Subject: Firefighting drone, 400 kg on the hook

We run aerial support for rural fire services. Small fires often grow because a helicopter is busy elsewhere or may not fly at night. We want a heavy-lift firefighting drone that shuttles a slung water bucket between a pond and the fire without a crew aboard. We would take 30 a year.

It must lift 400 kg on its hook. Our permit allows 800 kg at take-off, all included. We need that at sea level on a 15 °C day, and at least half the load at 1,000 m and 30 °C. Between refuellings it should shuttle for an hour, full out and empty back, and make 80 km/h on the way. Our depots hold only jet fuel.

The landing spots are 6 m squares, and everything must stay inside them, rotors turning. The ground is rough. An empty landing at 1 m/s must not bend anything.

The bucket hangs from a ring on a cargo hook. Its valve needs 28 V and 4 A through a four-pole M14 breakaway plug. The rules ask the load's suspension to hold 2.5 times the slung load. The pilot must be able to drop the load at any time and aim through smoke.

It works outdoors, in air up to 35 °C, with ash and spray. No single electrical fault may cost us control, and people on the ground must be able to stop the engine, both at the aircraft and by radio.

We aim at a works cost under 400,000 euros each, without the bucket. How and where you make it is up to you.

---

**What 800 kg in a 6 m square asks for**

- Hover thrust is 800 × 9.81 = 7.85 kN.
- The suspension must hold 2.5 × 400 × 9.81 = 9.8 kN.
- I budget 325 kg dry, 75 kg of fuel and 400 kg of load. An empty landing is therefore at 400 kg.

**Power and lift**

1. **One turboshaft.** Hover needs about 160 kW. An hour of that from batteries at 0.2 kWh/kg weighs 800 kg, the whole permit. A jet-fuel piston engine at over 1 kg/kW takes half the dry mass. A bought turboshaft of 164 kW, with 180 kW for take-off, weighs 57 kg.

2. **Four rotors of 1.2 m radius on an H frame.** Masts stand 2,700 mm apart lengthwise and 2,900 mm across. The discs cover 4 × π × 1.2² = 18.1 m², so ideal hover power is 7,848 × √(7,848 / (2 × 1.225 × 18.1)) = 104 kW. With blade drag and losses I estimate 157 kW at the hubs. A radius of 1.1 m raises the ideal figure to 114 kW and eats most of the take-off reserve. A coaxial pair of 5.4 m diameter has 22.9 m², but needs cyclic pitch, two swashplates and 2.7 m blades. Four rotors steer by collective pitch alone, with short, equal parts.

3. **Shafts and gears.** A generator and motors at 94% each would need 157 / 0.88 = 178 kW continuously, more than the engine gives. Gears lose about 4%.

**Bringing 5,978 rpm to four corners**

4. **Gear train.** Three 44-tooth helical gears drop the drive 270 mm to the long shafts. A 31:31 spiral bevel T-box at each end feeds two boom shafts, and 16:57 bevels turn the masts at 1,678 rpm, or 211 m/s at the tips. The rear T-box is the front one turned over, so neighbouring rotors turn opposite ways and their torques cancel.

5. **Torque.** At 180 kW the engine gives 288 N m. Each long shaft takes 144 N m, against disc couplings of 200. Each boom shaft takes 72 N m and each mast 256. The sprag clutch is rated 450 and lets the rotors run on if the engine stops.

6. **Whirling.** Shafts are 45 × 2.5 mm aluminium tube. The 1,406 mm rear tube would whirl at about 3,600 rpm if held only at its ends, so it and the boom shafts run in a rubber-lined hanger bearing near mid span. The front shaft has one a third of the way along.

**Keeping blades off the booms**

7. **Teetering hubs.** A rigid hub would bend mast and spindles once a turn in forward flight. This one teeters on a pin through the mast. The pitch links stand 88 mm out on a 55 mm horn, so a rising blade loses pitch. I estimate 2.6° of flapping at 89 km/h, against stops at 5.1°. The hub stands 140 mm over the boom; on the stop a tip drops 1,200 × sin 5.1° = 107 mm.

8. **Blades.** Each has an extruded 6063 spar, with a steel rod in its nose and a tail of 0.3 mm skins on foam. The rod and the light tail bring the balance to the pitch axis, at a quarter chord. Blade and grip pull 43 kN, taken by a roller thrust bearing under an M16 screw: 43,000 / 157 mm² = 274 MPa in class 12.9. The spar's stress at its root pins and the whole joint's fatigue life still need working out.

9. **Pitch.** At full pitch two blades at an estimated 12 N m each need 24 / 0.055 = 440 N at the sleeve, or 25 N m on the 58 mm lever. The actuator is rated 45 N m.

**Frame, skin and heat**

10. **Aluminium and formed plastic.** Carbon shells and booms would be lighter, but need moulds and hand lay-up. The cost aim decides for laser-cut aluminium frames, 1.5 mm rolled boom skins on ribs, and thermoformed covers, of PC at the cowl and PC-ABS elsewhere.

11. **Boom roots.** In hover one boom brings 1,962 N × 1.26 m = 2.5 kN m to the side frame. Ties 300 mm apart carry it across the fuselage as 8.2 kN each, on three M8 screws.

12. **Exhaust.** The gas leaves sideways through stainless elbows. Around them the cowl is an aluminium hood with a 15 mm gap, and an insulated stainless panel replaces the plastic hull below.

**Hook and skids**

13. **Load path.** A bought 1,000 kg electric hook hangs amid the masts on a 25 mm alloy steel bar. At 9.8 kN the bar sees 4,905 N × 90 mm / 1,527 mm³ = 289 MPa. Each 30 × 60 × 3 keel beam sees 4,905 × 835 / 4 / 7,240 mm³ = 141 MPa at the bar's hole; 6061-T6 yields near 250. Four M10 bolts take 2.5 kN each.

14. **Landing.** At 8 g and 400 kg each leg takes 7.85 kN on a 300 mm lever: 2.354 kN m / 2,719 mm³ = 866 MPa. The cross tubes are therefore 42CrMo4, toughened after welding.

**Two rails for the steering**

15. Two 28 V rails have a battery and power board each. Each actuator has two windings, two drivers and a cable from each rail. A stop button and a radio receiver each cut both fuel pumps.

**Making thirty a year**

- Gear housings: milled or turned from 6061. At 30 to 120 of each a year, casting tools don't pay.
- Gears: 16MnCr5, turned, cut, case-hardened, superfinished and lapped in sets. This saves gear grinding and costs some noise and accuracy.
- Gearbox shafts and masts: turned 42CrMo4, toughened, with ground seats.
- Frames, bulkheads, straps and shields: laser-cut and bent, so the shapes need no dies.
- Covers: thermoformed with draft. One screw row locates each deck and the others float, since plastic grows more than aluminium.
- Blade spars: one extrusion die serves 240 blades.
- Scoops, dome, duct and blade tips: powder-printed nylon. Fuel tank: rotationally moulded, about 95 litres.
- Bought: engine, clutch, bearings, couplings, actuators, hook, infrared camera, pumps, oil unit and avionics.

**Assembly and service**

1. Bond side frames and bulkheads round the tank, firewall and engine cradle.
2. Fit the bench-built main gearbox and long shafts, then hull, belly and skids.
3. Bolt on booms, ties and T-boxes, and fit the trays.
4. Slide each tip gearbox, with its actuator and shaft, into its boom. Cap it and fit the rotor head.
5. Lower the engine and slide it forward onto the clutch. Add pumps, electronics, cables along the walls and oil hoses through the ribs.
6. Close the covers, bolt on the exhausts, then fit, track and balance the blades.

Nose and tail unscrew so that the long shafts can be drawn. The decks lift off over the equipment, and so does the cowl once the exhausts are unbolted.

**Check against the brief**

The model that follows still lacks the changes named below; all of them hold up its release.

- **400 kg at sea level, 15 °C:** to be tested. Hover takes all the continuous power; the take-off rating leaves about 10%. Generator, intake and exhaust losses come off that and must be summed.
- **800 kg at take-off:** to be tested on the scales. My parts estimate is 337 kg before oil and harness, 12 kg over budget. That leaves under 63 kg for fuel with a full load. Frame, covers and gear housings have to shed those 12 kg and whatever oil, harness and the changes below add; whether they can do so without carbon parts must yet be shown.
- **Half load at 1,000 m, 30 °C:** to be tested. I estimate 640 kg at take-off, which leaves 103 kg for fuel, oil and harness. The full load is not possible there.
- **One hour's shuttle:** to be tested. At an assumed 0.45 kg/kWh, steady full hover burns 74 kg an hour; the empty legs must save the difference.
- **80 km/h:** to be tested. Blade clearance is the weak spot: about 11 mm on the stop at full pitch. Taller masts have to widen it by the blades' bending, still to be worked out.
- **6 m square:** met in size, 5.1 × 5.3 m over the rotors. That leaves 350 mm a side for landing error; keeping within it in wind has to be shown in flight.
- **2.5 times the load:** to be proof-loaded. Bar, beams and bolts hold by sum, and the hook's 1,000 kg rating just reaches the load with nothing to spare; the bonded frame joints need the test.
- **1 m/s landing:** to be tested by drop on even ground. Missed if a skid comes down hard on a stone between its legs, which would bend the runner. The runners need thicker, toughened tube, to be sized for that stone.
- **Jet fuel, bucket ring and plug, engine stop by radio:** met. The turboshaft burns it, the four-pole M14 socket carries 5 A at 28 V for the valve's 4 A, and the receiver opens both pumps' relays. The hook's throat takes a ring 25 mm thick.
- **Engine stop at the aircraft:** missed. The button works, but it sits in the hull's side, and with the rotors turning the way to it leads under blades 1.1 m above the ground. It has to move to the end of a pole that the frame carries, 2,550 − 1,885 = 665 mm past the nose, level with the rotors' front edge.
- **Load release at any time:** missed after one fault. The hook is fed from the left rail only and has no second release. It needs one, fed from the right rail.
- **Aim through smoke:** missed below the bucket, else to be tested. The infrared camera pans, but looks a fixed 35° down, not straight at the ground below the bucket. The turret needs a tilt drive that reaches straight down.
- **No single electrical fault:** missed. Batteries, actuator windings and flight controllers are doubled, but there is one engine controller, and if it fails the rotors lose their power. They also lose it if the one stop receiver trips by itself, since that cuts both fuel pumps. Each pitch actuator has one brake that closes without power, so a broken coil would lock that rotor's pitch; it needs two coils, either able to hold it open. One engine and one gear train are also single mechanical points, and there is no rotor brake. The engine needs a two-channel controller, either channel able to run it alone, and a stop circuit in which no single fault cuts both pumps. A brake on the long shafts, locked out in flight, has to stop the blades after landing. With one engine, flights must keep clear of people.
- **35 °C air, ash and spray:** missed for ash, else to be tested, chiefly the plastic near the exhausts. The engine's intake has a grille but no filter. It needs an ash filter, whose pressure drop costs power.
- **Cost:** not costed. Parts and labour have to be priced against the 400,000 euros before release. Sheet metal, formed covers, machined housings and unground teeth serve it.

design.py (build123d, millimetres) builds the pieces and their assembly, and ends with product, the parts list, where each made piece names the folder of its shop programs. Its other words: bodies: what moves as one, the first standing still; joins: how the copies of a body hold; joints: a tree, each at 0 in the pose drawn; stops: copies that meet at the end of a range; loops: pins that close a linkage; couples: gears, screws, belts and cables; cables: drawn only; order: each copy with the way it comes from, and how far; show: about six seconds of the product at work; bends: pressed aside as the other moves; carries: the load of its use; yearly: how many are made in a year; spec: the ratings, loads, sizes and flows of such a product; drives: what moves each axis; tools: tool points with their payload; balances: it walks, flies, swims or balances; tolerances: datums, sizes and fits that matter, by piece. Part 1 of 5:

FILE: design.py
"""Heavy-lift firefighting drone: one turboshaft geared to four collective-pitch rotors on an H frame."""
import math
import re
from bisect import bisect
from collections import defaultdict
from functools import cache

from build123d import *


# ================================================================ skeleton
MAST_X, MAST_Y = 1350, 1450
HUB_Z = 1085  # high enough for a blade to pass over its boom with the hub on its teeter stop
ROTOR_R = 1200  # with the aluminium blade, 1100 leaves no power in hand at 800 kg
BOOM_Z = 775
SHAFT_Z = 750  # the long shafts and boom shafts
GEAR_CENTRES = 135
ENGINE_Z = SHAFT_Z + 2 * GEAR_CENTRES
# name, fore or aft, left or right, hand (1: anticlockwise from above), the blades' bearing as parked
ROTORS = [("front right", 1, -1, -1, 46), ("front left", 1, 1, 1, 96), ("rear left", -1, 1, -1, 39), ("rear right", -1, -1, 1, -24)]
PITCH_DRAWN, PITCH_RANGE = 4, (-2, 18)  # 800 kg hovers at 12.7 degrees, on 157 kW at the hubs
PAYLOAD = 400  # kg
EDGE_BREAK = 0.3  # on cut edges that a hand meets, where the piece is too large to tumble
THIN_BREAK = 0.4  # the same on thin sheet, as a share of its thickness
SLIP, SPIGOT, BOND, PRESS = 0.04, 0.1, 0.1, 0.02  # on diameter: a slip fit, a spigot's play, a glue line, a bearing's grip
PIN_D, PIN_FIT, PIN_SLIP = 8, 7.97, 8.03  # ISO 2338 pins, the hole that grips them, and the hole that they slide into

# ================================================================ drawing aids
LOW = (Align.CENTER, Align.CENTER, Align.MIN)
HIGH = (Align.CENTER, Align.CENTER, Align.MAX)
FLIP = Rot(180, 0, 0)
COARSE = {3: 0.5, 4: 0.7, 5: 0.8, 6: 1.0, 8: 1.25, 10: 1.5, 12: 1.75, 16: 2.0}
CLEARANCE = {3: 3.4, 4: 4.5, 5: 5.5, 6: 6.6, 8: 9, 10: 11, 16: 17}
CLINCH_HOLE = {4: 5.4, 5: 6.4, 6: 8.7}


def sin(degrees):
    return math.sin(math.radians(degrees))


def cos(degrees):
    return math.cos(math.radians(degrees))


def tan(degrees):
    return math.tan(math.radians(degrees))


def polar(r, angle):
    return (r * cos(angle), r * sin(angle))


def pattern(d, count, start=0):
    return [polar(d / 2, start + 360 * k / count) for k in range(count)]


def corners(a, b):
    return [(a, b), (-a, b), (-a, -b), (a, -b)]


def mirrored(half):
    """A closed outline from its +x half."""
    return [*half, *((-p[0], *p[1:]) for p in reversed(half))]


def facing(origin, normal, x=None):
    return Plane(origin, x_dir=x, z_dir=normal).location


def between(x0, x1, y0, y1, z0, z1):
    return Solid.make_box(x1 - x0, y1 - y0, z1 - z0, Plane((x0, y0, z0)))


def rounded(points, closed=True):
    """A wire through (x, y) or (x, y, corner radius) points."""
    pts = [Vector(p[0], p[1]) for p in points]
    bends = []
    for k, p in enumerate(pts):
        r = points[k][2] if len(points[k]) > 2 else 0
        if not r:
            bends.append((p, None, p))
            continue
        a, b = (pts[k - 1] - p).normalized(), (pts[(k + 1) % len(pts)] - p).normalized()
        half = math.acos(a.dot(b)) / 2
        bends.append((p + a * (r / math.tan(half)), p + (a + b).normalized() * (r / math.sin(half) - r), p + b * (r / math.tan(half))))
    edges = []
    for k, (start, middle, end) in enumerate(bends):
        if middle is not None:
            edges.append(Edge.make_three_point_arc(start, middle, end))
        onward = bends[(k + 1) % len(bends)][0]
        if (closed or k + 1 < len(bends)) and (onward - end).length > 1e-6:
            edges.append(Edge.make_line(end, onward))
    return Wire(edges)


def shape(points, r=0):
    """A face with these corners, rounded by r where they give no radius of their own."""
    face = Face(rounded([(*p, r)[:3] for p in points]))
    return face if face.normal_at().Z > 0 else -face


def blend(sketch, r, near=math.inf):
    """Rounds the sharp corners of the sketch in hand that lie so near its origin."""
    edges = sketch.edges()
    ways = lambda v: [e.tangent_at(t) for e in edges for t in (0, 1) if (e.position_at(t) - Vector(v)).length < 1e-5]
    fillet([v for v in sketch.vertices() if Vector(v).length < near and len(w := ways(v)) == 2 and abs(w[0].dot(w[1])) < 0.999], r)


def stepped(z, *steps, lead=0.5, inside=False):
    """A profile of (radius, z) from z upward through (diameter, end) steps, with a lead-in on each edge that a mate slides over."""
    sign = -1 if inside else 1
    sizes = [sign * d for d, _ in steps]
    points = []
    for k, (d, end) in enumerate(steps):
        clear = [(sizes[k] - max(side)) / 2 if side else lead for side in (sizes[:k], sizes[k + 1:])]
        below, above = (min(lead, c) if c > 0.25 else 0 for c in clear)
        points += [(d / 2 - sign * below, z), (d / 2, z + below)] if below else [(d / 2, z)]
        points += [(d / 2, end - above), (d / 2 - sign * above, end)] if above else [(d / 2, end)]
        z = end
    return [p for p, q in zip(points, points[1:] + [None]) if p != q]


def turned(outside, bore=()):
    """The solid between an outside and a bore, about z."""
    low, high = outside[0][1], outside[-1][1]
    inner = [(0, low), (0, high)]
    if bore:
        inner = [(0, low), (0, bore[0][1])] * (bore[0][1] > low) + list(bore) + [(0, bore[-1][1]), (0, high)] * (bore[-1][1] < high)
    with BuildPart() as part:
        with BuildSketch(Plane.XZ):
            Polygon(*outside, *inner[::-1], align=None)
        revolve()
    return part.part


class Holes:
    """Equal holes from the given mouths along one way. kind: drill, blind, ream, dowel (blind), bore, pocket, tap (blind) or tap through."""

    def __init__(self, mouths, way, d, depth, kind="drill", pitch=None):
        self.mouths, self.way, self.d, self.depth, self.kind = [Vector(m) for m in mouths], Vector(way).normalized(), d, depth, kind
        self.pitch = pitch or COARSE.get(d)
        self.core = round(d - self.pitch + 0.01, 1) if "tap" in kind else d

    def solids(self, d, depth):
        return [Solid.make_cylinder(d / 2, depth + 0.5, Plane(m - self.way * 0.5, z_dir=self.way)) for m in self.mouths]

    def cut(self):
        add(self.solids(self.d, self.depth), mode=Mode.SUBTRACT)
        if self.kind == "tap":
            add(self.solids(self.core, self.depth + 3 * self.pitch), mode=Mode.SUBTRACT)
        if self.kind == "dowel":
            add(self.solids(self.d - 0.2, self.depth + 1), mode=Mode.SUBTRACT)

    def heads(self, above=0):
        """Places for screws whose heads bear so far above the mouths."""
        return [facing(m - self.way * above, -self.way) for m in self.mouths]

    def threads(self):
        return [{"male": False, "d": self.d, "pitch": self.pitch, "from": m, "to": m + self.way * self.depth} for m in self.mouths]


def down(spots, z, d, depth, kind="drill", pitch=None):
    return Holes([(x, y, z) for x, y in spots], (0, 0, -1), d, depth, kind, pitch)


def up(spots, z, d, depth, kind="drill", pitch=None):
    return Holes([(x, y, z) for x, y in spots], (0, 0, 1), d, depth, kind, pitch)


def cut(*sets):
    for holes in sets:
        holes.cut()


LEAD_IN = (1, 1.7)  # across and along: the 30 degree cone over which an O-ring enters its bore


def lead_in(mouth, way, d):
    (wide, deep), way = LEAD_IN, Vector(way)
    add(Solid.make_cone(d / 2 + 2 * wide, d / 2 - wide, 3 * deep, Plane(Vector(mouth) - way * deep, z_dir=way)), mode=Mode.SUBTRACT)


def circles(spots, d, mode=Mode.SUBTRACT):
    with Locations(*spots):
        Circle(d / 2, mode=mode)


def flange(a, b, t, leg, way=1):
    """A right-angled flange, inside radius t, on the edge a to b of a web that lies from z = 0 to t and left of that edge; leg counts from the web's outer face."""
    a, b = Vector(a), Vector(b)
    along = (b - a).normalized()
    section = [(0, 0), (2 * t, 0, 2 * t), (2 * t, leg), (t, leg), (t, t, t), (0, t)]
    face = shape(section if way > 0 else [(p[0], t - p[1], *p[2:]) for p in section])
    return Solid.extrude(Plane(a, x_dir=along.cross(Vector(0, 0, 1)), z_dir=-along) * face, b - a)


def tray(length, width, t, side_leg, end_leg):
    """A sheet tray of these outside sizes, with open corners."""
    x, y = length / 2 - 2 * t, width / 2 - 2 * t
    with BuildPart() as part:
        with BuildSketch():
            Rectangle(2 * x, 2 * y)
        extrude(amount=t)
        for s in (1, -1):
            add(flange((s * (1 - x), -s * y), (s * (x - 1), -s * y), t, side_leg))
            add(flange((s * x, s * (1 - y)), (s * x, s * (y - 1)), t, end_leg))
    return part.part


def strap(half, t, width):
    """A strip bent to this half outline (its outer face, with outer radii) and its mirror image, across z."""
    (x0, y0), (x1, y1, r) = half
    way = math.copysign(t, y0 - y1)
    inner = [(x0 - t, y0), (x1 - t, y1 + way, r - t)]
    with BuildPart() as part:
        with BuildSketch():
            add(shape([*mirrored(half), *mirrored(inner)[::-1]]))
        extrude(amount=width / 2, both=True)
    return part.part


def bent(line, t, width):
    """A strip across z that lies left of this line, with an inside radius of t at each corner."""
    points = [Vector(p) for p in line]
    ways = [(b - a).normalized() for a, b in zip(points, points[1:])]
    near, far = [], []
    for p, a, b in zip(points, ways[:1] + ways, ways + ways[-1:]):
        turn, q = round(a.cross(b).Z, 6), p + Vector(0, 0, t).cross(a + b) / (1 + a.dot(b))
        near.append((p.X, p.Y, t * (1 + (turn > 0)) * bool(turn)))
        far.append((q.X, q.Y, t * (1 + (turn < 0)) * bool(turn)))
    with BuildPart() as part:
        with BuildSketch():
            add(shape(near + far[::-1]))
        extrude(amount=width / 2, both=True)
    return part.part


# ================================================================ hull, decks and cowl
SKIN, SEAM, COVER_GAP = 3, 0.09, 0.75  # each shell stands back so far from a bonded seam, and so much more from one that opens
DATUM_HOLE, COVER_HOLE = 7, 10  # round the limiters: one row locates a cover, and the others take the frame's scatter and the plastic's growth
HALF_W = 200
SHEER_Z, DECK_Z, BELLY_Z = 950, 1000, 315
DEADRISE, DECK_DRAFT, TAIL_DRAFT = 3, 1.5, 1.5
TAIL_X, NOSE_X = -1770, 1885
HULL_SEAMS = (-1054, 1120)  # the nose and tail are formed apart from the deep middle
DECK_SEAMS = (-1202, -750, 690)
COWL_SEAMS, HOOD_LAP = (-360, 135), 20  # between its formed ends the cowl is a metal hood, for the turbine's heat
NOSE_START, NOSE_TIP_R, NOSE_CHINE_R = 1490, 36, 32
TAIL_KNEE, TAIL_HALF_W, TAIL_CORNER_R, TAIL_CHINE_R = -1570, 145, 80, 38
BELLY_CHINE_R = 85
# keel lines: x, z and the radius that rounds the corner
TAIL_KEEL = [(-1800, 790, 0), (-1540, 552, 200), (-1115, 552, 80), (-1054, 580, 0)]
MID_KEEL = [(-1054, 580, 0), (-910, 468, 400), (-470, BELLY_Z, 200), (465, BELLY_Z, 200), (1035, 555, 300), (1120, 555, 0)]
NOSE_KEEL = [(1120, 555, 0), (1595, 555, 150), (1920, 775, 0)]
# cowl sections: x, half width, top, shoulder radius
COWL = [(-740, 200, 1194, 112), (-410, 200, 1208, 112), (155, 200, 1208, 112), (270, 199, 1198, 118), (375, 193, 1168, 122), (460, 162, 1122, 110), (520, 112, 1062, 78), (560, 58, 985, 36)]
COWL_REAR_X, COWL_LEAN, COWL_EDGE_R, COWL_DRAFT = -717, 11, 22, 2.5
COWL_VENT = [(-660, 1082), (-675, 976), (-486, 1040)]
EXHAUST_AT, EXHAUST_SIZE, EXHAUST_R = (-26, 1060), (130, 180), 44
HULL_SHIELD_SIZE, HULL_SHIELD_R, HULL_SHIELD_GAP = (270, 190), 10, 1  # under each exhaust, insulated steel lies flush in place of the plastic
HULL_SHIELD_SCREWS = [(s * 115, z) for z in (-32, -170) for s in (1, -1)]  # from the middle of its top edge
HATCH_AT, HATCH_SIZE, HATCH_DEPTH, HATCH_SLOPE = (805, 750), (84, 116), 5, 25
SCOOP_L, SCOOP_W, SCOOP_H, PRINT_WALL = 290, 150, 52, 2.5
SCOOP_X = (1160, -752)  # their mouths
DOME_X, DOME_D, DOME_H = 617, 124, 48
CAMERA_AT, CAMERA_R, CAMERA_BASE_Z = (-932, 374), 72, 456
BOOM_SECTION = [(100, -170, 100), (135, 8, 450), (131, 170, 100)]  # the +x half about the boom's middle
BOOM_WALL, BOOM_GAP = 1.5, 2
CAP_L, CAP_ROUND, CAP_LIP, CAP_WALL, CAP_DRAFT = 122, (88, 80), 16, 2.5, 1.5
MAST_HOLE = 48

FRAME_T, WEB_T = 3, 2.5
FRAME_Y = HALF_W - SKIN - FRAME_T  # the side frames' inner faces
BAY = 120  # from a boom's middle to its bulkheads
CENTRE_X = 400  # the two deep bulkheads
POST_X, POST_Y = CENTRE_X + WEB_T + 15, 100  # where the belly base hangs
DECK_SCREW_Y, SEAM_EDGE, DECK_ROWS = 110, 13, (16, 42)
DECK_SCREW_X = {
    "tail": (-MAST_X - BAY - DECK_ROWS[1], -MAST_X + BAY + DECK_ROWS[0]),
    "rear": (-MAST_X + BAY + DECK_ROWS[1], DECK_SEAMS[1] - SEAM_EDGE),
    "cowl": (DECK_SEAMS[1] + SEAM_EDGE,),
    "cowl nose": (DECK_SEAMS[2] - SEAM_EDGE,),
    "front": (DECK_SEAMS[2] + SEAM_EDGE, MAST_X - BAY - DECK_ROWS[1], MAST_X + BAY + DECK_ROWS[1]),
}
DECK_HOLES = {name: [down([(x, s * DECK_SCREW_Y) for s in (1, -1)], DECK_Z, COVER_HOLE if k or name == "cowl nose" else DATUM_HOLE, SKIN) for k, x in enumerate(xs)] for name, xs in DECK_SCREW_X.items()}
DECK_HOLES["front"].append(down([(SCOOP_X[0] + x, y) for x in (105, 140) for y in (-35, 0, 35)], DECK_Z, 25, SKIN))  # air under the scoop
DECK_HOLES["rear"].append(down([(SCOOP_X[1] - x, y) for x in (45, 80, 115, 150) for y in (-35, 0, 35)], DECK_Z, 25, SKIN))
DOME_SCREWS = [(0, 51), (0, -51)]
DECK_HOLES["cowl nose"] += [down([(DOME_X, 0)], DECK_Z, 14, SKIN), down([(DOME_X, y) for _, y in DOME_SCREWS], DECK_Z, CLEARANCE[4], SKIN)]
INTAKE = Plane((COWL_REAR_X, 0, SHEER_Z), x_dir=(0, -1, 0), z_dir=(-cos(COWL_LEAN), 0, sin(COWL_LEAN)))
INTAKE_MOUTH = [(135, 75, 20), (135, 210, 65)]  # the +x half of the opening in the cowl's back
END_SCREWS = [(MAST_X + x, z) for x in (-172, 130) for z in (650, 905)]  # nose and tail come off, so that the long shafts can be drawn
PANEL_SPOTS = [(-18, 28), (18, 28), (0, -18)]  # stop button, master switch and refuelling coupling
BELLY_LEAD, CAMERA_LEAD = (POST_X + 4, -45), (CAMERA_AT[0], -14)
HULL_HOLES = [up([(s * POST_X, -POST_Y) for s in (1, -1)], BELLY_Z, 25, 12), up([BELLY_LEAD], BELLY_Z, 20, 10)]
TAIL_DRAIN = [up([(-1300, -15)], TAIL_KEEL[1][1], 6, 8)]
RIGHT_HULL_HOLES = [
    Holes([(HATCH_AT[0] + u, HATCH_DEPTH - HALF_W, HATCH_AT[1] + v) for u, v in PANEL_SPOTS], (0, 1, 0), 25, SKIN),
    up([CAMERA_LEAD], 472, 14, 30)]


def keel_z(keel, x, wall=0):
    """Height of a keel line at x, or of the line that runs a wall's thickness above it."""
    slopes = [math.atan2(b[1] - a[1], b[0] - a[0]) for a, b in zip(keel, keel[1:])]
    for (cx, cz, r), before, after in zip(keel[1:-1], slopes, slopes[1:]):
        way = math.copysign(1, after - before)
        leg = r * math.tan(abs(after - before) / 2)
        centre = (cx - leg * math.cos(before) - way * r * math.sin(before), cz - leg * math.sin(before) + way * r * math.cos(before))
        r -= way * wall
        if x < centre[0] + way * r * math.sin(before):
            return cz + (x - cx) * math.tan(before) + wall / math.cos(before)
        if x <= centre[0] + way * r * math.sin(after):
            return centre[1] - way * math.sqrt(r * r - (x - centre[0]) ** 2)
    return keel[-1][1] + (x - keel[-1][0]) * math.tan(slopes[-1]) + wall / math.cos(slopes[-1])


def eased(rows, x):
    """The row at x, on curves that pass through the given rows and never overshoot them."""
    rates = [[(v - u) / (b[0] - a[0]) for u, v in zip(a, b)] for a, b in zip(rows, rows[1:])]
    slopes = [rates[0], *([2 * p * q / (p + q) if p * q > 0 else 0 for p, q in zip(a, b)] for a, b in zip(rates, rates[1:])), rates[-1]]
    k = min(max(bisect([r[0] for r in rows], x) - 1, 0), len(rows) - 2)
    h = rows[k + 1][0] - rows[k][0]
    t = (x - rows[k][0]) / h
    return [(1 + 2 * t) * (1 - t) ** 2 * a + t * (1 - t) ** 2 * h * p + t * t * (3 - 2 * t) * b + t * t * (t - 1) * h * q for a, b, p, q in zip(rows[k], rows[k + 1], slopes[k], slopes[k + 1])]


def chine_r(x):
    return eased([(-1300, TAIL_CHINE_R), (HULL_SEAMS[0], TAIL_CHINE_R), (-560, BELLY_CHINE_R), (640, BELLY_CHINE_R), (HULL_SEAMS[1], NOSE_CHINE_R), (1300, NOSE_CHINE_R)], x)[1]


def quarter(a, corner, b):
    """A quarter of an ellipse from a to b, inside the corner."""
    return Edge.make_bezier(a, corner, b, weights=[1, cos(45), 1])


def faired(sections):
    """A smooth body through sections that follow each other along x, four bays to a patch."""
    patches = [f for k in range(0, len(sections) - 1, 4) for f in Solid.make_loft(sections[k:k + 5]).faces() if f.bounding_box().size.X > 1]
    return Solid(Shell([Face(f.outer_wire()) if f.is_planar else f for f in patches] + [Face(sections[0]), Face(sections[-1])])).fix()


def plan(x0, x1, inset=0, end_inset=0, wall=0, draft=0):
    """The fuselage seen from above, drawn in by inset: the nose from x0 on, or the tail up to x1."""
    w = HALF_W - inset
    if x1 > NOSE_X:
        tip_r, run = NOSE_TIP_R - wall, NOSE_X - NOSE_TIP_R - NOSE_START
        ogive_r = (run**2 + HALF_W**2 - NOSE_TIP_R**2) / (2 * (HALF_W - NOSE_TIP_R))
        r, drop = ogive_r - inset, ogive_r - HALF_W
        turn = math.acos(drop / (r - tip_r))
        on = lambda share, side: (NOSE_START + r * math.sin(turn * share), side * (r * math.cos(turn * share) - drop))
        tip = (NOSE_START + (r - tip_r) * math.sin(turn) + tip_r, 0)
        return Wire([
            Edge.make_line((x0, -w), on(0, -1)), Edge.make_three_point_arc(on(0, -1), on(0.5, -1), on(1, -1)), Edge.make_three_point_arc(on(1, -1), tip, on(1, 1)),
            Edge.make_three_point_arc(on(1, 1), on(0.5, 1), on(0, 1)), Edge.make_line(on(0, 1), (x0, w)), Edge.make_line((x0, w), (x0, -w))])
    taper = (HALF_W - TAIL_HALF_W) / (TAIL_KNEE - TAIL_X)
    knee, end = TAIL_KNEE + inset * math.tan(math.atan(taper) / 2), TAIL_X + end_inset
    half = [(x1, w, 0), (knee, w, 350 - inset), (end, w - (knee - end) * taper, TAIL_CORNER_R - 0.8 * inset)]
    outline = half + [(x, -y, r) for x, y, r in reversed(half)]
    return rounded([(x - y * tan(draft), y * (1 - taper * tan(draft) * math.copysign(1, y)), r) if x == end else (x, y, r) for x, y, r in outline])


@cache
def hull_end(nose, wall=0):
    """The solid tail or nose, true on the right side, or the room inside it."""
    keel, chine = (NOSE_KEEL, NOSE_CHINE_R) if nose else (TAIL_KEEL, TAIL_CHINE_R)
    x0, x1 = (keel[0][0] - 35, keel[-1][0]) if nose else (keel[0][0], keel[-1][0] + 35)
    seam, reach = x0 + 10 if nose else x1 - 10, HALF_W + 10
    with BuildPart() as body:
        with BuildSketch(Plane.XZ.offset(-reach)), Locations((0, -reach * tan(DEADRISE))):
            add(shape([(x0, keel_z(keel, x0)), *keel[1:-1], (x1, keel_z(keel, x1)), (x1, SHEER_Z + 60), (x0, SHEER_Z + 60)]))
            if wall:
                offset(amount=-wall, kind=Kind.INTERSECTION)
        extrude(amount=2 * reach / cos(DEADRISE), dir=(0, -cos(DEADRISE), sin(DEADRISE)))
        extrude(Face(plan(seam, x1, wall, wall, wall) if nose else plan(x0, seam, wall, wall, draft=TAIL_DRAFT)), amount=SHEER_Z + 30, dir=(0, 0, 1), mode=Mode.INTERSECT)
        bottom = [f for f in body.faces() if f.normal_at().Z < -0.3]
        rim = [e for f in bottom for e in f.edges() if sum(e.is_same(o) for g in bottom for o in g.edges()) == 1]
        fillet([e for e in rim if abs(e.center().X - seam) > 0.1], chine - wall)
    return body.part


@cache
def hull_middle(wall=0):
    """The right half of the deep middle, or the room inside it."""
    first, last, count = HULL_SEAMS[0] - 25, HULL_SEAMS[1] + 25, 57
    sections = []
    for k in range(count):
        x = first + (last - first) * k / (count - 1)
        bottom = lambda y: (x, y, keel_z(MID_KEEL, x, wall) - y * tan(DEADRISE))
        y, r = wall - HALF_W, (chine_r(x) - wall) * tan(45 - DEADRISE / 2)
        tall = r * math.hypot(1, (keel_z(MID_KEEL, x + 20) - keel_z(MID_KEEL, x - 20)) / 40)
        ends = [bottom(y + r), bottom(30), (x, 30, SHEER_Z + 25), (x, y, SHEER_Z + 25), (x, y, bottom(y)[2] + tall)]
        sections.append(Wire([quarter(ends[-1], bottom(y), ends[0]), *(Edge.make_line(a, b) for a, b in zip(ends, ends[1:]))]))
    return faired(sections)


def hatch_recess(wall=0):
    rim = 1 + (HATCH_DEPTH + 1) / tan(HATCH_SLOPE) + wall * tan(HATCH_SLOPE / 2)
    with BuildPart() as recess:
        with BuildSketch(Plane.XZ.offset(HALF_W + 1 - wall)), Locations(HATCH_AT):
            RectangleRounded(HATCH_SIZE[0] + 2 * rim, HATCH_SIZE[1] + 2 * rim, 8 + rim)
        extrude(amount=-(HATCH_DEPTH + 1), taper=90 - HATCH_SLOPE)
    return recess.part


@cache
def boom_face(inset=0, y=BOOM_Z - SHAFT_Z):
    """The boom's section, drawn in by inset, about the shaft."""
    face = shape(mirrored(BOOM_SECTION))
    return Pos(0, y) * (Face(face.outer_wire().offset_2d(-inset)) if inset else face)


def boom_notch():
    """Where a boom passes the hull, about the boom's middle; it is open to the deck."""
    with BuildSketch() as notch:
        add(boom_face(-BOOM_GAP, 0))
        with Locations((0, SHEER_Z - BOOM_Z)):
            Rectangle(130, 40)
    return notch.sketch


def hull_shield_edge(out, top):
    """The corners of a hull shield, grown by out and run up to top, from the sheer line under the exhaust."""
    x = HULL_SHIELD_SIZE[0] / 2 + out
    return mirrored([(x, -HULL_SHIELD_SIZE[1] - out, HULL_SHIELD_R + out), (x, top, 0)])


HULL_SPANS = {"tail": (TAIL_X - 10, HULL_SEAMS[0] - 2 * COVER_GAP), "middle": HULL_SEAMS, "nose": (HULL_SEAMS[1] + 2 * COVER_GAP, NOSE_X + 10)}


def hull_body(length, left, wall=0):
    """One length of hull as a solid, or its room, true on the given side."""
    with BuildPart() as body:
        add(hull_middle(wall) if length == "middle" else hull_end(length == "nose", wall))
        if length == "middle" and not left:
            add(hatch_recess(wall), mode=Mode.SUBTRACT)
        if left:
            mirror(about=Plane.XZ, mode=Mode.REPLACE)
    return body.part


BELLY_VENTS = Holes([(x, y, keel_z(MID_KEEL, x) - 6) for x in range(-820, -600, 45) for y in (-25, -65, -105)], (0, 0, 1), 25, 24)  # air for the oil coolers


def end_holes(fore):
    return Holes([(fore * x, -HALF_W, z) for x, z in END_SCREWS], (0, 1, 0), COVER_HOLE, SKIN)


def hull_holes(left, length="middle"):
    both = {"middle": [*HULL_HOLES, BELLY_VENTS], "tail": [*TAIL_DRAIN, end_holes(-1)], "nose": [end_holes(1)]}[length]
    across = lambda v: (v.X, -v.Y, v.Z)
    return [Holes(map(across, h.mouths), across(h.way), h.d, h.depth) for h in both] if left else both + RIGHT_HULL_HOLES * (length == "middle")


def trim(*bounds):
    return between(*(at + SEAM * (-1) ** k for k, at in enumerate(bounds)))


def hull_shell(length, left):
    with BuildPart() as shell:
        add(hull_body(length, left))
        add(trim(*HULL_SPANS[length], *((0, 300) if left else (-300, 0)), 0, SHEER_Z), mode=Mode.INTERSECT)
        add(hull_body(length, left, SKIN), mode=Mode.SUBTRACT)
        cut(*hull_holes(left, length))
        if length == "middle":
            with BuildSketch(Plane.XZ), Locations((EXHAUST_AT[0], SHEER_Z)):
                add(shape(hull_shield_edge(HULL_SHIELD_GAP, 1)))
        else:
            with BuildSketch(Plane.XZ), Locations((MAST_X if length == "nose" else -MAST_X, BOOM_Z)):
                add(boom_notch())
        extrude(amount=HALF_W + 5, both=True, mode=Mode.SUBTRACT)
    return shell.part


def make_tail_right():
    return hull_shell("tail", False)


def make_tail_left():
    return hull_shell("tail", True)


def make_hull_right():
    return hull_shell("middle", False)


def make_hull_left():
    return hull_shell("middle", True)


def make_nose_right():
    return hull_shell("nose", False)


def make_nose_left():
    return hull_shell("nose", True)


DECK_EDGES = [seam + s * COVER_GAP for seam in DECK_SEAMS for s in (-1, 1)]
DECK_SPANS = {"tail": (TAIL_X - 10, DECK_EDGES[0]), "rear": DECK_EDGES[1:3], "cowl": (DECK_EDGES[3], COWL_SEAMS[0]), "cowl nose": (COWL_SEAMS[1], DECK_EDGES[4]), "front": (DECK_EDGES[5], NOSE_X + 10)}


@cache
def deck_body(name, wall=0):
    """A solid length of deck, or its room: its edge is a quarter round, drawn out at the tail."""
    span = DECK_SEAMS[1:] if "cowl" in name else DECK_SPANS[name]
    x0, x1, r = span[0] - 25, span[1] + 25, DECK_Z - SHEER_Z
    if name in ("tail", "front"):
        slices = []
        for angle in range(-10, 91, 10):
            inset = r - (r - wall) * cos(angle) if angle >= 0 else wall - 0.5
            slices.append(Pos(0, 0, SHEER_Z + (r - wall) * sin(angle)) * plan(x0, x1, inset, 2.4 * r - (2.4 * r - wall) * cos(angle) if angle >= 0 else inset, wall))
        return Solid.make_loft(slices)
    w = HALF_W - wall - 1.2 * ("cowl" in name)
    with BuildPart() as body:
        with BuildSketch(Plane.YZ.offset(x0)):
            add(shape(mirrored([(w + 10 * tan(DECK_DRAFT), SHEER_Z - 10), (w - (r - wall) * tan(DECK_DRAFT), DECK_Z - wall, r - wall)])))
        extrude(amount=x1 - x0)
        if "cowl" in name:
            add(cowl_hump(wall))
            fillet([e for e in body.edges() if e.center().X < COWL_REAR_X + 30 and abs(e.center().Z - DECK_Z + wall) < 0.01 and abs(e.center().Y) < 1 and e.center().X > x0 + 1], 6 + wall)
    return body.part


def cowl_side(z, wall=0):
    """Half the cowl's width at the height z of its flat side."""
    return HALF_W - wall - (z - SHEER_Z) * tan(COWL_DRAFT)


@cache
def cowl_hump(wall):
    sections = []
    for k in range(41):
        x = COWL[-1][0] - (COWL[-1][0] - COWL[0][0]) * (0.85 * (1 - k / 40) ** 2 + 0.15 * (1 - k / 40))
        (_, w, top, r), ahead, behind = eased(COWL, x), eased(COWL, x + 1), eased(COWL, x - 1)
        side, roof = (wall * math.hypot(1, (a - b) / 2) for a, b in zip(ahead[1:3], behind[1:3]))
        foot, knee, top = SHEER_Z - 40, top - r, top - roof
        half = [(cowl_side(z, side) + w - HALF_W - inward, z) for z, inward in ((foot, 0), (knee, 0), (top, 0), (top, r - side))]
        a, b, c, d, e, f, g, h = (Vector(x, y, z) for y, z in mirrored(half))
        sections.append(Wire([Edge.make_line(a, b), quarter(b, c, d), Edge.make_line(d, e), quarter(e, f, g), Edge.make_line(g, h), Edge.make_line(h, a)]))
    with BuildPart() as hump:
        add(faired(sections))
        split(bisect_by=INTAKE.offset(-wall), keep=Keep.BOTTOM)
        fillet([e for e in hump.faces().sort_by(Axis.X)[0].edges() if e.center().Z > SHEER_Z], COWL_EDGE_R - wall)
    return hump.part


def cowl_vent():
    with BuildSketch(Plane.XZ) as vent:
        add(shape(COWL_VENT, 9))
    return vent.sketch


def intake_mouth(out=0):
    return shape(mirrored([(x + out, y + s * out, r + out) for (x, y, r), s in zip(INTAKE_MOUTH, (-1, 1))]))


def cowl_holes(side):
    return [Holes([m for m in h.mouths if m.Y * side > 0], h.way, h.d, h.depth) for h in DECK_HOLES["cowl"]]


def deck_shell(name, side=0):
    """A whole length of deck, or one side of it."""
    with BuildPart() as shell:
        add(deck_body(name))
        add(trim(*DECK_SPANS[name], -300 * (side < 1), 300 * (side > -1), SHEER_Z, 1300), mode=Mode.INTERSECT)
        add(deck_body(name, SKIN), mode=Mode.SUBTRACT)
        cut(*DECK_HOLES[name])
        if name == "cowl":
            extrude(cowl_vent(), HALF_W + 5, (0, side, 0), mode=Mode.SUBTRACT)
            extrude(INTAKE * intake_mouth(), SKIN + 2, (1, 0, 0), both=True, mode=Mode.SUBTRACT)
    return shell.part


def make_tail_deck():
    return deck_shell("tail")


def make_rear_deck():
    return deck_shell("rear")


def make_cowl_right():
    return deck_shell("cowl", -1)


def make_cowl_left():
    return deck_shell("cowl", 1)


def make_cowl_nose():
    return deck_shell("cowl nose")


def make_front_deck():
    return deck_shell("front")


HOOD_T, HOOD_INSET, HOOD_R, HOOD_GAP, HOOD_SLANT = 1.2, SKIN + 0.15, 116, 15, 35
SILL_W, SILL_GAP = 110, 3  # under each exhaust the hull shield's sill rises through the hood's edge
HOOD_L, HOOD_H = COWL_SEAMS[1] - COWL_SEAMS[0] + 2 * HOOD_LAP, COWL[1][2] - SHEER_Z - HOOD_INSET
HOOD_X = sum(COWL_SEAMS) / 2


def make_engine_hood(brushed=True):
    """It laps inside the cowl's ends on heat-proof silicone, and is left bright inside; y counts from the sheer line, and z runs forward."""
    arch = lambda t: mirrored([(cowl_side(SHEER_Z, HOOD_INSET + t), SEAM), (cowl_side(SHEER_Z + HOOD_H - t, HOOD_INSET + t), HOOD_H - t, HOOD_R - t)])
    (wide, tall), middle = (size + 2 * HOOD_GAP for size in EXHAUST_SIZE), EXHAUST_AT[1] - SHEER_Z
    with BuildPart() as hood:
        with BuildSketch():
            add(shape(arch(0) + arch(HOOD_T)[::-1]))
        extrude(amount=HOOD_L / 2, both=True)
        for s in (1, -1):
            # each exhaust's opening is cut square to the flat side below, and to the shoulder above
            for x, slant in ((HALF_W - 8, 0), (HALF_W - 40, HOOD_SLANT)):
                with BuildSketch(Plane((s * x, middle, EXHAUST_AT[0] - HOOD_X), x_dir=(0, 0, -s), z_dir=(s, 0, 0))):
                    RectangleRounded(wide, tall, EXHAUST_R + HOOD_GAP)
                    Rectangle(SILL_W + 2 * SILL_GAP, tall, align=(Align.CENTER, Align.MAX))
                    with Locations((0, -20 if slant else 20)):
                        Rectangle(2 * wide, tall, align=(Align.CENTER, Align.MIN if slant else Align.MAX), mode=Mode.INTERSECT)
                extrude(amount=50, dir=(s * cos(slant), sin(slant), 0), both=True, mode=Mode.SUBTRACT)
        if brushed:
            in_opening = lambda edge: all(abs(v.Z - EXHAUST_AT[0] + HOOD_X) < wide for v in edge.vertices())
            chamfer([e for e in hood.edges().filter_by(in_opening) if e.length > 2 * HOOD_T], EDGE_BREAK)
    return hood.part


ENGINE_INTAKE_X, ENGINE_INTAKE_D, GRILLE_T = -550, 170, 4


def make_intake_duct():
    """It leads outside air through a grille to the compressor, apart from the hot bay; it lifts off with the cowl"""
    mouth = INTAKE.offset(-SKIN - BOND)
    throat = Plane((ENGINE_INTAKE_X - 2, 0, ENGINE_Z), x_dir=INTAKE.x_dir, z_dir=(-1, 0, 0))
    with BuildPart() as duct:
        for wall, mode in ((PRINT_WALL + 0.5, Mode.ADD), (0, Mode.SUBTRACT)):
            r = ENGINE_INTAKE_D / 2 + wall
            add(Solid.make_loft([(mouth * intake_mouth(wall)).wire(), (throat * shape(mirrored([(r, -r), (r, r)]), r - 5)).wire()], ruled=True), mode=mode)
        with BuildSketch(mode=Mode.PRIVATE) as slots:
            with Locations((0, (INTAKE_MOUTH[0][1] + INTAKE_MOUTH[1][1]) / 2)), GridLocations(8, 46, 33, 3):
                Rectangle(6.5, 44)
            add(intake_mouth(-1), mode=Mode.INTERSECT)
        with BuildSketch(mouth):
            add(intake_mouth(8))
            add(slots.sketch, mode=Mode.SUBTRACT)
        extrude(amount=-GRILLE_T)
    return duct.part


SCREEN_T = 1.5


def make_vent_screen():
    """Slotted, behind the cowl's side vent; y counts from the sheer line."""
    vent = [(x, z - SHEER_Z) for x, z in COWL_VENT]
    with BuildPart() as screen:
        with BuildSketch():
            add(shape(vent, 9))
            offset(amount=7)
            for k in range(11):
                with Locations((vent[0][0] + 8 + 11 * k, vent[2][1] - 8 + 0.5 * k)):
                    SlotOverall(72 - 5.5 * k, 6, rotation=90, mode=Mode.SUBTRACT)
        extrude(amount=SCREEN_T / 2, both=True)
    return screen.part


def scoop_body(wall):
    """From its mouth at x = 0 it sinks into the deck."""
    rows = [(-10, 1, 1), (40, 1, 1), (130, 0.96, 0.86), (220, 0.8, 0.5), (SCOOP_L, 0.45, 0.1)]
    sections = []
    for k in range(13):
        x, wide, high = eased(rows, -wall + (SCOOP_L - 8 * wall) * k / 12)
        w, h = wide * SCOOP_W / 2 - wall, high * SCOOP_H - wall * 1.1
        r = 0.5 * h
        a, b, c, d, e, f, g, i = (Vector(x, y, z) for y, z in mirrored([(w, -2 - wall), (w, h - r), (w, h), (w - r - 10, h)]))
        sections.append(Wire([Edge.make_line(a, b), quarter(b, c, d), Edge.make_line(d, e), quarter(e, f, g), Edge.make_line(g, i), Edge.make_line(i, a)]))
    return Solid.make_loft(sections)


def make_scoop():
    with BuildPart() as scoop:
        add(scoop_body(0))
        add(scoop_body(PRINT_WALL + 1), mode=Mode.SUBTRACT)
        split(bisect_by=Plane.XY)
    return scoop.part


def make_dome():
    with BuildPart() as dome:
        with BuildSketch(Plane.XZ):
            for wall, mode in ((0, Mode.ADD), (PRINT_WALL + 0.5, Mode.SUBTRACT)):
                add(shape([(0, 0), (DOME_D / 2 - wall, 0), (DOME_D / 2 - wall, DOME_H - wall, 36 - wall), (0, DOME_H - wall)]), mode=mode)
        revolve()
        with Locations(*DOME_SCREWS):
            Cylinder(6.5, 24, align=LOW)
        cut(up(DOME_SCREWS, 0, 3.3, 14))
    return dome.part


CAMERA_MOUNT_R, CAMERA_SPIGOT, CAMERA_SCREW_Z = 38, (61.5, 13), 7.5


def camera_screws(r, z, d, depth, kind="drill"):
    """From both sides, about the camera's axis."""
    return [Holes([(0, s * r, z)], (0, -s, 0), d, depth, kind) for s in (1, -1)]


def make_camera_mount():
    """A socket that is bonded under the belly's slope"""
    x, z = CAMERA_AT[0], CAMERA_BASE_Z
    with BuildPart() as mount:
        with Locations((x, 0, z)):
            Cylinder(CAMERA_MOUNT_R, 80, align=LOW)
            Cylinder(CAMERA_SPIGOT[0] / 2 + 0.25, 80, align=LOW, mode=Mode.SUBTRACT)
        for left in (False, True):
            add(hull_body("middle", left) & between(x - 60, x + 60, -60 * (not left), 60 * left, z, z + 120), mode=Mode.SUBTRACT)
        for d, depth in ((CLEARANCE[4], 8), (10, 1)):
            add([Pos(x, 0, z) * hole for holes in camera_screws(CAMERA_MOUNT_R, CAMERA_SCREW_Z, d, depth) for hole in holes.solids(d, depth)], mode=Mode.SUBTRACT)
    return mount.part


PANEL_T = 2


def make_ground_panel():
    with BuildPart() as panel:
        with BuildSketch():
            RectangleRounded(*HATCH_SIZE, 8)
            circles(PANEL_SPOTS[:2], 12.3)
            circles(PANEL_SPOTS[2:], 14.3)
        extrude(amount=PANEL_T)
    return panel.part


# ================================================================ exhaust elbows: z points out of the engine's side
ENGINE_HALF_W = 165
DUCT_T, DUCT_W, DUCT_R, DUCT_OUT, DUCT_TOP, DUCT_LIP, DUCT_FOOT = 1.2, 84, 80, 150, 70, -22, -76
COLLAR_L, COLLAR_T, EXHAUST_FLANGE_T = 41, 1.5, 2
EXHAUST_SCREWS = corners(54, 36)


def make_exhaust_collar():
    with BuildPart() as collar:
        with BuildSketch():
            RectangleRounded(EXHAUST_SIZE[0] - 4, EXHAUST_SIZE[1] - 4, EXHAUST_R - 2)
            offset(amount=-COLLAR_T, mode=Mode.SUBTRACT)
            with Locations((0, -EXHAUST_SIZE[1] / 2)):
                Rectangle(0.1, 12, mode=Mode.SUBTRACT)
        extrude(amount=COLLAR_L)
    return collar.part


def make_exhaust_flange():
    with BuildPart() as plate:
        with BuildSketch():
            RectangleRounded(*EXHAUST_SIZE, EXHAUST_R)
            with Locations((0, -4)):
                RectangleRounded(DUCT_W - 8, 2 * DUCT_TOP - 4, 4, mode=Mode.SUBTRACT)
            circles(EXHAUST_SCREWS, CLEARANCE[6])
        extrude(amount=EXHAUST_FLANGE_T)
    return plate.part


def duct_line(inset):
    """The elbow's back, as (outward, up) from the flange."""
    return [(0, DUCT_TOP - inset), (DUCT_OUT - inset, DUCT_TOP - inset, DUCT_R - inset), (DUCT_OUT - inset, DUCT_LIP)]


def make_exhaust_hood():
    with BuildPart() as hood:
        with BuildSketch():
            add(shape(duct_line(0) + duct_line(DUCT_T)[::-1]))
        extrude(amount=DUCT_W / 2 - DUCT_T, both=True)
    return hood.part


def make_exhaust_floor():
    """It throws the gas clear of the hull"""
    with BuildPart() as floor:
        with BuildSketch():
            Rectangle(65, DUCT_W - 2 * DUCT_T, align=(Align.MIN, Align.CENTER))
        extrude(amount=DUCT_T)
    return floor.part


def make_exhaust_cheek():
    with BuildPart() as cheek:
        with BuildSketch():
            add(shape(duct_line(0) + [(DUCT_OUT - 55, DUCT_FOOT, 60), (0, DUCT_FOOT)]))
        extrude(amount=DUCT_T)
    return cheek.part


# ================================================================ booms: y is up from the shaft, z runs inward from the mast
BOOM_L = MAST_Y - HALF_W
BOOM_UP = BOOM_Z - SHAFT_Z
RIB_INSET = BOOM_WALL + 0.2  # the glue line: the cut blank sets the skin's girth, and the thin skin takes the ribs' shape
ROOT_T, MID_T, TIP_RIB_T, MOUNT_T = 20, 8, 12, 10
ROOT_Z, MID_Z, MOUNT_Z = MAST_Y - HALF_W + SKIN - ROOT_T, 726, 104
ROOT_SIDE_BOLTS = [(s * 106, BOOM_UP + y) for s in (1, -1) for y in (-45, 15, 75)]
TIE_UP, TIE_PITCH = 150, 42  # the ties' height from the boom's middle, and their bolts' spacing
ROOT_END_BOLTS = [(k * TIE_PITCH, BOOM_UP + s * TIE_UP) for s in (1, -1) for k in (-1, 0, 1)]
ROOT_DOWELS = [(s * TIE_PITCH / 2, BOOM_UP + s * (TIE_UP + 3)) for s in (1, -1)]
ROOT_HOLES = [down(ROOT_SIDE_BOLTS + ROOT_END_BOLTS, ROOT_T, 8, ROOT_T, "tap through"), down(ROOT_DOWELS, ROOT_T, PIN_FIT, ROOT_T, "ream")]
SPIGOT_D, HANGER_D = 120, 92
MOUNT_BOLTS = [polar(101, way * a + half) for half in (0, 180) for way in (1, -1) for a in (40, 57)]
TIP_RIB_HOLES = [down(MOUNT_BOLTS, TIP_RIB_T, 8, TIP_RIB_T, "tap through")]
LEVER_AT = (58, 135)  # the pitch actuator's axis
FEED_AT, RETURN_AT = (-LEVER_AT[0], LEVER_AT[1]), (-48, -85)  # the oil's way out and back

def side_holes(z, d, inset, depth, kind="drill"):
    """On the four flats of the boom's sides."""
    flats = [e for e in boom_face(inset).edges().filter_by(GeomType.LINE) if abs(e.center().X) > 100]
    inward = lambda e: Vector(0, 0, 1).cross(e % 0.5) * math.copysign(1, e.center().X * (e % 0.5).Y)
    return [Holes([e.center() + Vector(0, 0, z)], inward(e), d, depth, kind) for e in sorted(flats, key=lambda e: tuple(e.center()))]


CAP_NUT_HOLES = side_holes(CAP_LIP / 2, CLINCH_HOLE[5], 0, BOOM_WALL + 0.5)
# Flush spring pins locate each rib in the skin, whose holes then pass the adhesive in
RIB_PIN_D, RIB_PIN_L = 4, 10
RIBS = {"Mid rib": (MID_Z, MID_T), "Tip rib": (MOUNT_Z + MOUNT_T, TIP_RIB_T), "Root rib": (ROOT_Z, ROOT_T)}


def rib_pins(name):
    return side_holes(RIBS[name][1] / 2, RIB_PIN_D, RIB_INSET, RIB_PIN_L - 1, "blind")


def skin_pins(name):
    return side_holes(RIBS[name][0] + RIBS[name][1] / 2, RIB_PIN_D, 0, BOOM_WALL + 0.5)


def rib_outline():
    """With a notch for the seam's bead."""
    with BuildSketch() as outline:
        add(boom_face(RIB_INSET))
        circles([(0, BOOM_UP - 170 + RIB_INSET)], 6)
    return outline.sketch


def make_boom_skin():
    """Its keel seam is TIG welded from end to end and dressed flush, so it leaves no cut edge."""
    with BuildPart() as skin:
        with BuildSketch():
            add(boom_face())
            add(boom_face(BOOM_WALL), mode=Mode.SUBTRACT)
        extrude(amount=BOOM_L)
        cut(Holes([(0, BOOM_UP + 170, 0)], (0, -1, 0), MAST_HOLE, 10), *CAP_NUT_HOLES, *(holes for name in RIBS for holes in skin_pins(name)))
    return skin.part


def cap_inset(z, wall=0):
    """The cap slips over the boom's end, and widens by its draft."""
    return wall - CAP_WALL - 0.2 - z * tan(CAP_DRAFT)


def cap_body(wall=0):
    across, along = CAP_ROUND
    knee = along - CAP_L
    rings = [(cap_inset(knee) + across - (across - wall) * cos(a), knee - (along - wall) * sin(a)) for a in range(0, 91, 15)]
    with BuildPart() as body:
        for run in (rings, [rings[0], (cap_inset(CAP_LIP + 10, wall), CAP_LIP + 10)]):
            add(Solid.make_loft([Pos(0, 0, z) * boom_face(inset).outer_wire() for inset, z in run]))
    return body.part


CAP_HOLES = [*side_holes(CAP_LIP / 2, COVER_HOLE - 1, cap_inset(CAP_LIP), CAP_WALL + 0.6), Holes([(0, BOOM_UP - 173, -8)], (0, 1, 0), 6, 4)]  # four screws and a drain
CAP_NOTCH = Holes([(0, BOOM_UP + 174, 3)], (0, -1, 0), MAST_HOLE + 4, 12)


def make_boom_cap():
    with BuildPart() as cap:
        add(cap_body())
        split(bisect_by=Plane.XY.offset(CAP_LIP), keep=Keep.BOTTOM)
        add(cap_body(CAP_WALL), mode=Mode.SUBTRACT)
        cut(CAP_NOTCH, *CAP_HOLES)
    return cap.part


def make_root_rib():
    with BuildPart() as rib:
        with BuildSketch(mode=Mode.PRIVATE) as window:
            add(boom_face(17))
            circles(ROOT_END_BOLTS + ROOT_DOWELS, 26)
            for x, y in ROOT_SIDE_BOLTS:
                with Locations((x + math.copysign(15, x), y)):
                    SlotCenterToCenter(30, 24, mode=Mode.SUBTRACT)
        with BuildSketch():
            add(rib_outline())
            add(window.sketch, mode=Mode.SUBTRACT)
        extrude(amount=ROOT_T)
        cut(*ROOT_HOLES, *rib_pins("Root rib"))
    return rib.part


def make_mid_rib():
    with BuildPart() as rib:
        with BuildSketch():
            add(rib_outline())
            add(boom_face(14), mode=Mode.SUBTRACT)
            Circle(HANGER_D / 2 + 9)
            Rectangle(240, 12)
            with Locations((0, BOOM_UP)):
                Rectangle(12, 326)
            Circle(HANGER_D / 2, mode=Mode.SUBTRACT)
        extrude(amount=MID_T)
        cut(*rib_pins("Mid rib"))
        lead_in((0, 0, 0), (0, 0, 1), HANGER_D)
    return rib.part


def make_tip_rib():
    with BuildPart() as rib:
        with BuildSketch():
            add(rib_outline())
            add(shape(mirrored([(60, 180, 30), (112, 150, 30), (116, 96, 8)])), mode=Mode.SUBTRACT)
            for s in (1, -1):
                add(shape([(s * 74, 48), (s * 118, 58), (s * 104, -46), (s * 74, -46)], 8), mode=Mode.SUBTRACT)
            add(shape(mirrored([(36, -76), (44, -128)]), 10), mode=Mode.SUBTRACT)
            Circle(SPIGOT_D / 2, mode=Mode.SUBTRACT)
        extrude(amount=TIP_RIB_T)
        cut(*TIP_RIB_HOLES, *rib_pins("Tip rib"))
    return rib.part


# ================================================================ splines and teeth
def half_tooth(module, teeth, r, shift=0, backlash=0, pressure=20):
    """Half the angle, in radians, that an involute tooth takes at the radius r."""
    involute = lambda a: math.tan(a) - a
    pitch_r = module * teeth / 2
    thick = module * (math.pi / 2 + 2 * shift * tan(20)) - backlash
    return thick / 2 / pitch_r + involute(math.radians(pressure)) - involute(math.acos(min(1, pitch_r * cos(pressure) / r)))


def toothed(module, teeth, backlash, root=1.25, tip=1.0, count=3):
    """The outline of a spline, with a tooth toward +x."""
    radii = [module * (teeth / 2 - root + (root + tip) * k / (count - 1)) for k in range(count)]
    flank = [(r, math.degrees(half_tooth(module, teeth, r, 0, backlash))) for r in radii]
    return [polar(r, 360 * k / teeth + a) for k in range(teeth) for r, a in [(r, -a) for r, a in flank] + flank[::-1]]


SPLINE_PLAY = 0.04


class Spline:
    """An involute spline, hobbed on the shaft and broached in the hub."""

    def __init__(self, module, teeth):
        self.module, self.teeth = module, teeth
        self.d, self.neck, self.bore = module * (teeth + 2), round(module * (teeth - 2.5) - 0.2, 1), module * (teeth - 2)
        self.hub = toothed(module, teeth, -0.02, root=1.15, tip=1.1)

    def gaps(self, z0, z1):
        with BuildPart() as gaps:
            with BuildSketch(Plane.XY.offset(z0)):
                Circle(self.d / 2 + 0.2)
                Polygon(*toothed(self.module, self.teeth, SPLINE_PLAY, tip=1.05), align=None, mode=Mode.SUBTRACT)
            extrude(amount=z1 - z0)
        return gaps.part

    def room(self, z0, z1):
        with BuildPart() as room:
            with BuildSketch(Plane.XY.offset(z0)):
                Polygon(*self.hub, align=None)
            extrude(amount=z1 - z0)
        return room.part


class Bevel:
    """A spiral bevel gear on a right angle: its apex is the origin, its body lies below, and in mid face a gap points to +x. Its mate has the other hand."""

    def __init__(self, module, teeth, mate, face, spiral, pressure, shift=0.0, backlash=0.12):
        self.module, self.teeth, self.face, self.spiral, self.pressure, self.shift, self.backlash = module, teeth, face, spiral, pressure, shift, backlash
        self.angle, self.cone = math.degrees(math.atan2(teeth, mate)), module * math.hypot(teeth, mate) / 2
        self.tip, self.root, self.toe = module * (1 + shift), -module * (1.3 - shift), 1 - face / self.cone

    def point(self, along, height, side=0):
        """A point so far along the pitch line from the apex, above it and beside it."""
        return (along * sin(self.angle) + height * cos(self.angle), side, height * sin(self.angle) - along * cos(self.angle))

    def corner(self, share, height):
        """(radius, z) on the blank, at a share of the cone's length and a height as at the heel."""
        return self.point(self.cone * share, height * share)[::2]

    def flank(self, count):
        """One side of a gap at the heel, from root to tip, as (side, height) square to the pitch line."""
        teeth, points = self.teeth / cos(self.angle), []
        pitch_r = self.module * teeth / 2
        for k in range(count):
            height = self.root + (self.tip + 0.4 - self.root) * k / (count - 1)
            turn = (math.pi / teeth - half_tooth(self.module, teeth, pitch_r + height, self.shift, self.backlash, self.pressure)) / cos(self.angle)
            r, _, z = self.point(self.cone, height)
            x, y = r * math.cos(turn), r * math.sin(turn)
            share = self.cone / (x * sin(self.angle) - z * cos(self.angle))
            points.append((y * share, (x * cos(self.angle) + z * sin(self.angle)) * share))
        return points

    def twist(self, share):
        """How far the teeth have wound round the axis, in degrees, at a share of the cone's length."""
        return math.degrees(tan(self.spiral) / sin(self.angle) * math.log(2 * share / (1 + self.toe)))

    def gaps(self):
        flank = self.flank(9)
        sections = []
        for k in range(5):
            share = 1.03 - (1.07 - self.toe) * k / 4
            sides = [[self.point(self.cone * share, h * share, way * w * share) for w, h in flank] for way in (1, -1)]
            ridge = self.point(self.cone * share, (self.tip + 1.5) * share)
            section = Wire([*(Edge.make_spline(s) for s in sides), Edge.make_line(sides[0][0], sides[1][0]), *(Edge.make_line(s[-1], ridge) for s in sides)])
            sections.append(section.rotate(Axis.Z, self.twist(share)))
        gap = Solid.make_loft(sections)
        return [gap.rotate(Axis.Z, 360 * k / self.teeth) for k in range(self.teeth)]


YOKE_SPLINE, GEAR_SPLINE, CROWN_SPLINE = Spline(1, 22), Spline(1.25, 24), Spline(1.5, 24)
PINION, CROWN = Bevel(3, 16, 57, 24, 25, 20, 0.35), Bevel(3, 57, 16, 24, -25, 20, -0.35)
MITRE, INPUT_MITRE = Bevel(3, 31, 31, 18, 20, 20), Bevel(3, 31, 31, 18, -20, 20)
MAIN_MODULE, MAIN_TEETH, MAIN_FACE, MAIN_BACKLASH = 3, 44, 26, 0.15
MAIN_HELIX = math.degrees(math.acos(MAIN_MODULE * MAIN_TEETH / GEAR_CENTRES))


def helical_gaps(hand):
    """The tooth gaps of a main gear; in its middle plane a tooth points to +x."""
    pitch_r, pressure = GEAR_CENTRES / 2, math.degrees(math.atan(tan(20) / cos(MAIN_HELIX)))
    radii = [pitch_r + MAIN_MODULE * (0.4 * k - 1.25) for k in range(7)]
    halves = [math.degrees(half_tooth(GEAR_CENTRES / MAIN_TEETH, MAIN_TEETH, r, 0, MAIN_BACKLASH, pressure)) for r in radii]
    sections = []
    for z in (-MAIN_FACE / 2 - 1, 0, MAIN_FACE / 2 + 1):
        twist = hand * math.degrees(z * tan(MAIN_HELIX) / pitch_r)
        sides = [[(*polar(r, twist + a + way * h), z) for r, h in zip(radii, halves)] for a, way in ((0, 1), (360 / MAIN_TEETH, -1))]
        sections.append(Wire([*(Edge.make_spline(s) for s in sides), *(Edge.make_line(sides[0][k], sides[1][k]) for k in (0, -1))]))
    gap = Solid.make_loft(sections)
    return [gap.rotate(Axis.Z, 360 * k / MAIN_TEETH) for k in range(MAIN_TEETH)]


# ================================================================ shaft ends and couplings: z counts from a gearbox's last bearing
JOURNAL, BEARING_D, BEARING_W, TAPER_W, SPACER_L = 25, 52, 15, 22, 14  # NJ205 E under the helical gears, 33205 under the bevels
PAIR_L = 2 * TAPER_W + SPACER_L
SEAT, BEARING_SEAT, SHOULDER_BORE = JOURNAL + PRESS / 2, BEARING_D - 2 * PRESS, 45
SHIM = 0.5  # DIN 988 rings, chosen from 0.1 to 1: one behind each bevel gear sets its mounting distance, and one at a shaft's other bearing its preload or float
PINION_FOOT, MITRE_FOOT = -89.5, -66  # the mounting distances, from the apex
SEAL_AT, SEAL_W, YOKE_HUB_D = 4, 7, 32
YOKE_L, FLANGE_D, FLANGE_T, DISC_T, COUPLING_R = 31, 88, 9, 7, 33
COUPLING_BOLTS = [(COUPLING_R, 0), (-COUPLING_R, 0)]
COUPLING_HEADS = [(0, COUPLING_R), (0, -COUPLING_R)]
END_NECK, END_L = 10, 29
HOB_ROOM = 14
PARTNER = Pos(0, 0, YOKE_L + DISC_T) * Rot(0, 0, 90)  # the face beyond the disc pack


def shaft_top(z):
    """The steps of a shaft that ends upward, through a bearing whose outer face is at z."""
    return [(SEAT, z - 0.5), (YOKE_SPLINE.neck, z + END_NECK), (YOKE_SPLINE.d, z + END_L)]


def shaft_foot(z):
    """The start and first steps of a shaft that ends downward."""
    return [z - END_L, (YOKE_SPLINE.d, z - END_NECK), (YOKE_SPLINE.neck, z + 0.5)]


class Shaft:
    """A turned shaft with its splines, each (spline, from, to), and the thread in each end."""

    def __init__(self, outside, splines, taps, spare=2):
        self.outside, self.splines, self.taps = outside, splines, taps
        self.holes = [ends([(0, 0)], outside[k][1], d, 2 * d + spare, "tap") for ends, k, d in ((up, 0, taps[0]), (down, -1, taps[1])) if d]

    def solid(self):
        with BuildPart() as shaft:
            add(turned(self.outside))
            for spline, z0, z1 in self.splines:
                add(spline.gaps(z0 - 1, z1 + 1), mode=Mode.SUBTRACT)
            cut(*self.holes)
        return shaft.part


def end_spline(z):
    return (YOKE_SPLINE, *sorted(z + math.copysign(reach, z) for reach in (END_NECK, END_L)))


def splined(outside, bore, spline):
    """A turned hub with a broached spline."""
    with BuildPart() as hub:
        add(turned(outside, bore))
        add(spline.room(outside[0][1] - 1, outside[-1][1] + 1), mode=Mode.SUBTRACT)
    return hub.part


def flange_holes(z):
    return [down(COUPLING_BOLTS, z, 8, FLANGE_T, "tap through"), down(COUPLING_HEADS, z, 15.5, FLANGE_T)]


YOKE = stepped(0, (YOKE_HUB_D, YOKE_L - FLANGE_T), (FLANGE_D, YOKE_L)), stepped(0, (YOKE_SPLINE.bore, YOKE_L), inside=True)


def make_yoke():
    with BuildPart() as yoke:
        add(splined(*YOKE, YOKE_SPLINE))
        cut(*flange_holes(YOKE_L))
    return yoke.part


SPACER = stepped(0, (32, SPACER_L)), stepped(0, (JOURNAL + 0.1, SPACER_L), inside=True)


def make_bearing_spacer():
    """It is lapped on the bench to give its pair of bearings their preload."""
    return turned(*SPACER)


TUBE_D, TUBE_WALL, PLUG_L, PIN_AT = 45, 2.5, 40, 22
PLUG_D = TUBE_D - 2 * TUBE_WALL - BOND
FLANGE_COLLAR, STUB_START, STUB_SPLINE, STUB_COLLAR = 12, 7, 25, 48
TUBE_FLANGE = stepped(0, (FLANGE_D, FLANGE_T), (TUBE_D, FLANGE_COLLAR), (PLUG_D, FLANGE_COLLAR + PLUG_L)), stepped(0, (25, FLANGE_COLLAR + PLUG_L), inside=True)
STUB = (stepped(0, (YOKE_SPLINE.d, STUB_SPLINE), (YOKE_SPLINE.neck, STUB_COLLAR - 3), (TUBE_D, STUB_COLLAR), (PLUG_D, STUB_COLLAR + PLUG_L)),
        [(15, STUB_COLLAR + 4), (15, STUB_COLLAR + PLUG_L)])


def pin_hole(z):
    return Holes([(-TUBE_D / 2, 0, z)], (1, 0, 0), PIN_FIT, TUBE_D, "ream")


def make_tube_flange():
    with BuildPart() as plug:
        add(turned(*TUBE_FLANGE))
        cut(*flange_holes(FLANGE_T), pin_hole(FLANGE_COLLAR + PIN_AT))
    return plug.part


def make_spline_stub():
    with BuildPart() as stub:
        add(turned(*STUB))
        add(YOKE_SPLINE.gaps(-1, STUB_SPLINE + 1), mode=Mode.SUBTRACT)
        cut(pin_hole(STUB_COLLAR + PIN_AT))
    return stub.part


# where each gearbox's last bearing ends, from its middle
TIP_END, CROSS_END, NOSE_END, MAIN_END = PAIR_L + SHIM - PINION_FOOT, TAPER_W + SHIM - MITRE_FOOT, PAIR_L + SHIM - MITRE_FOOT, 32
MAIN_X = CENTRE_X - 44
SHAFT_ENDS = 2 * (YOKE_L + DISC_T) + FLANGE_COLLAR + STUB_START + STUB_COLLAR
TUBE_L = {"boom": MAST_Y - TIP_END - CROSS_END - SHAFT_ENDS, **{name: MAST_X - s * MAIN_X - MAIN_END - NOSE_END - SHAFT_ENDS for name, s in (("front", 1), ("rear", -1))}}


def shaft_tube(name):
    with BuildPart() as tube:
        Cylinder(TUBE_D / 2, TUBE_L[name], align=LOW)
        Cylinder(TUBE_D / 2 - TUBE_WALL, TUBE_L[name], align=LOW, mode=Mode.SUBTRACT)
        cut(pin_hole(PIN_AT), pin_hole(TUBE_L[name] - PIN_AT))
    return tube.part


def make_boom_shaft():
    return shaft_tube("boom")


def make_front_shaft():
    return shaft_tube("front")


def make_rear_shaft():
    return shaft_tube("rear")
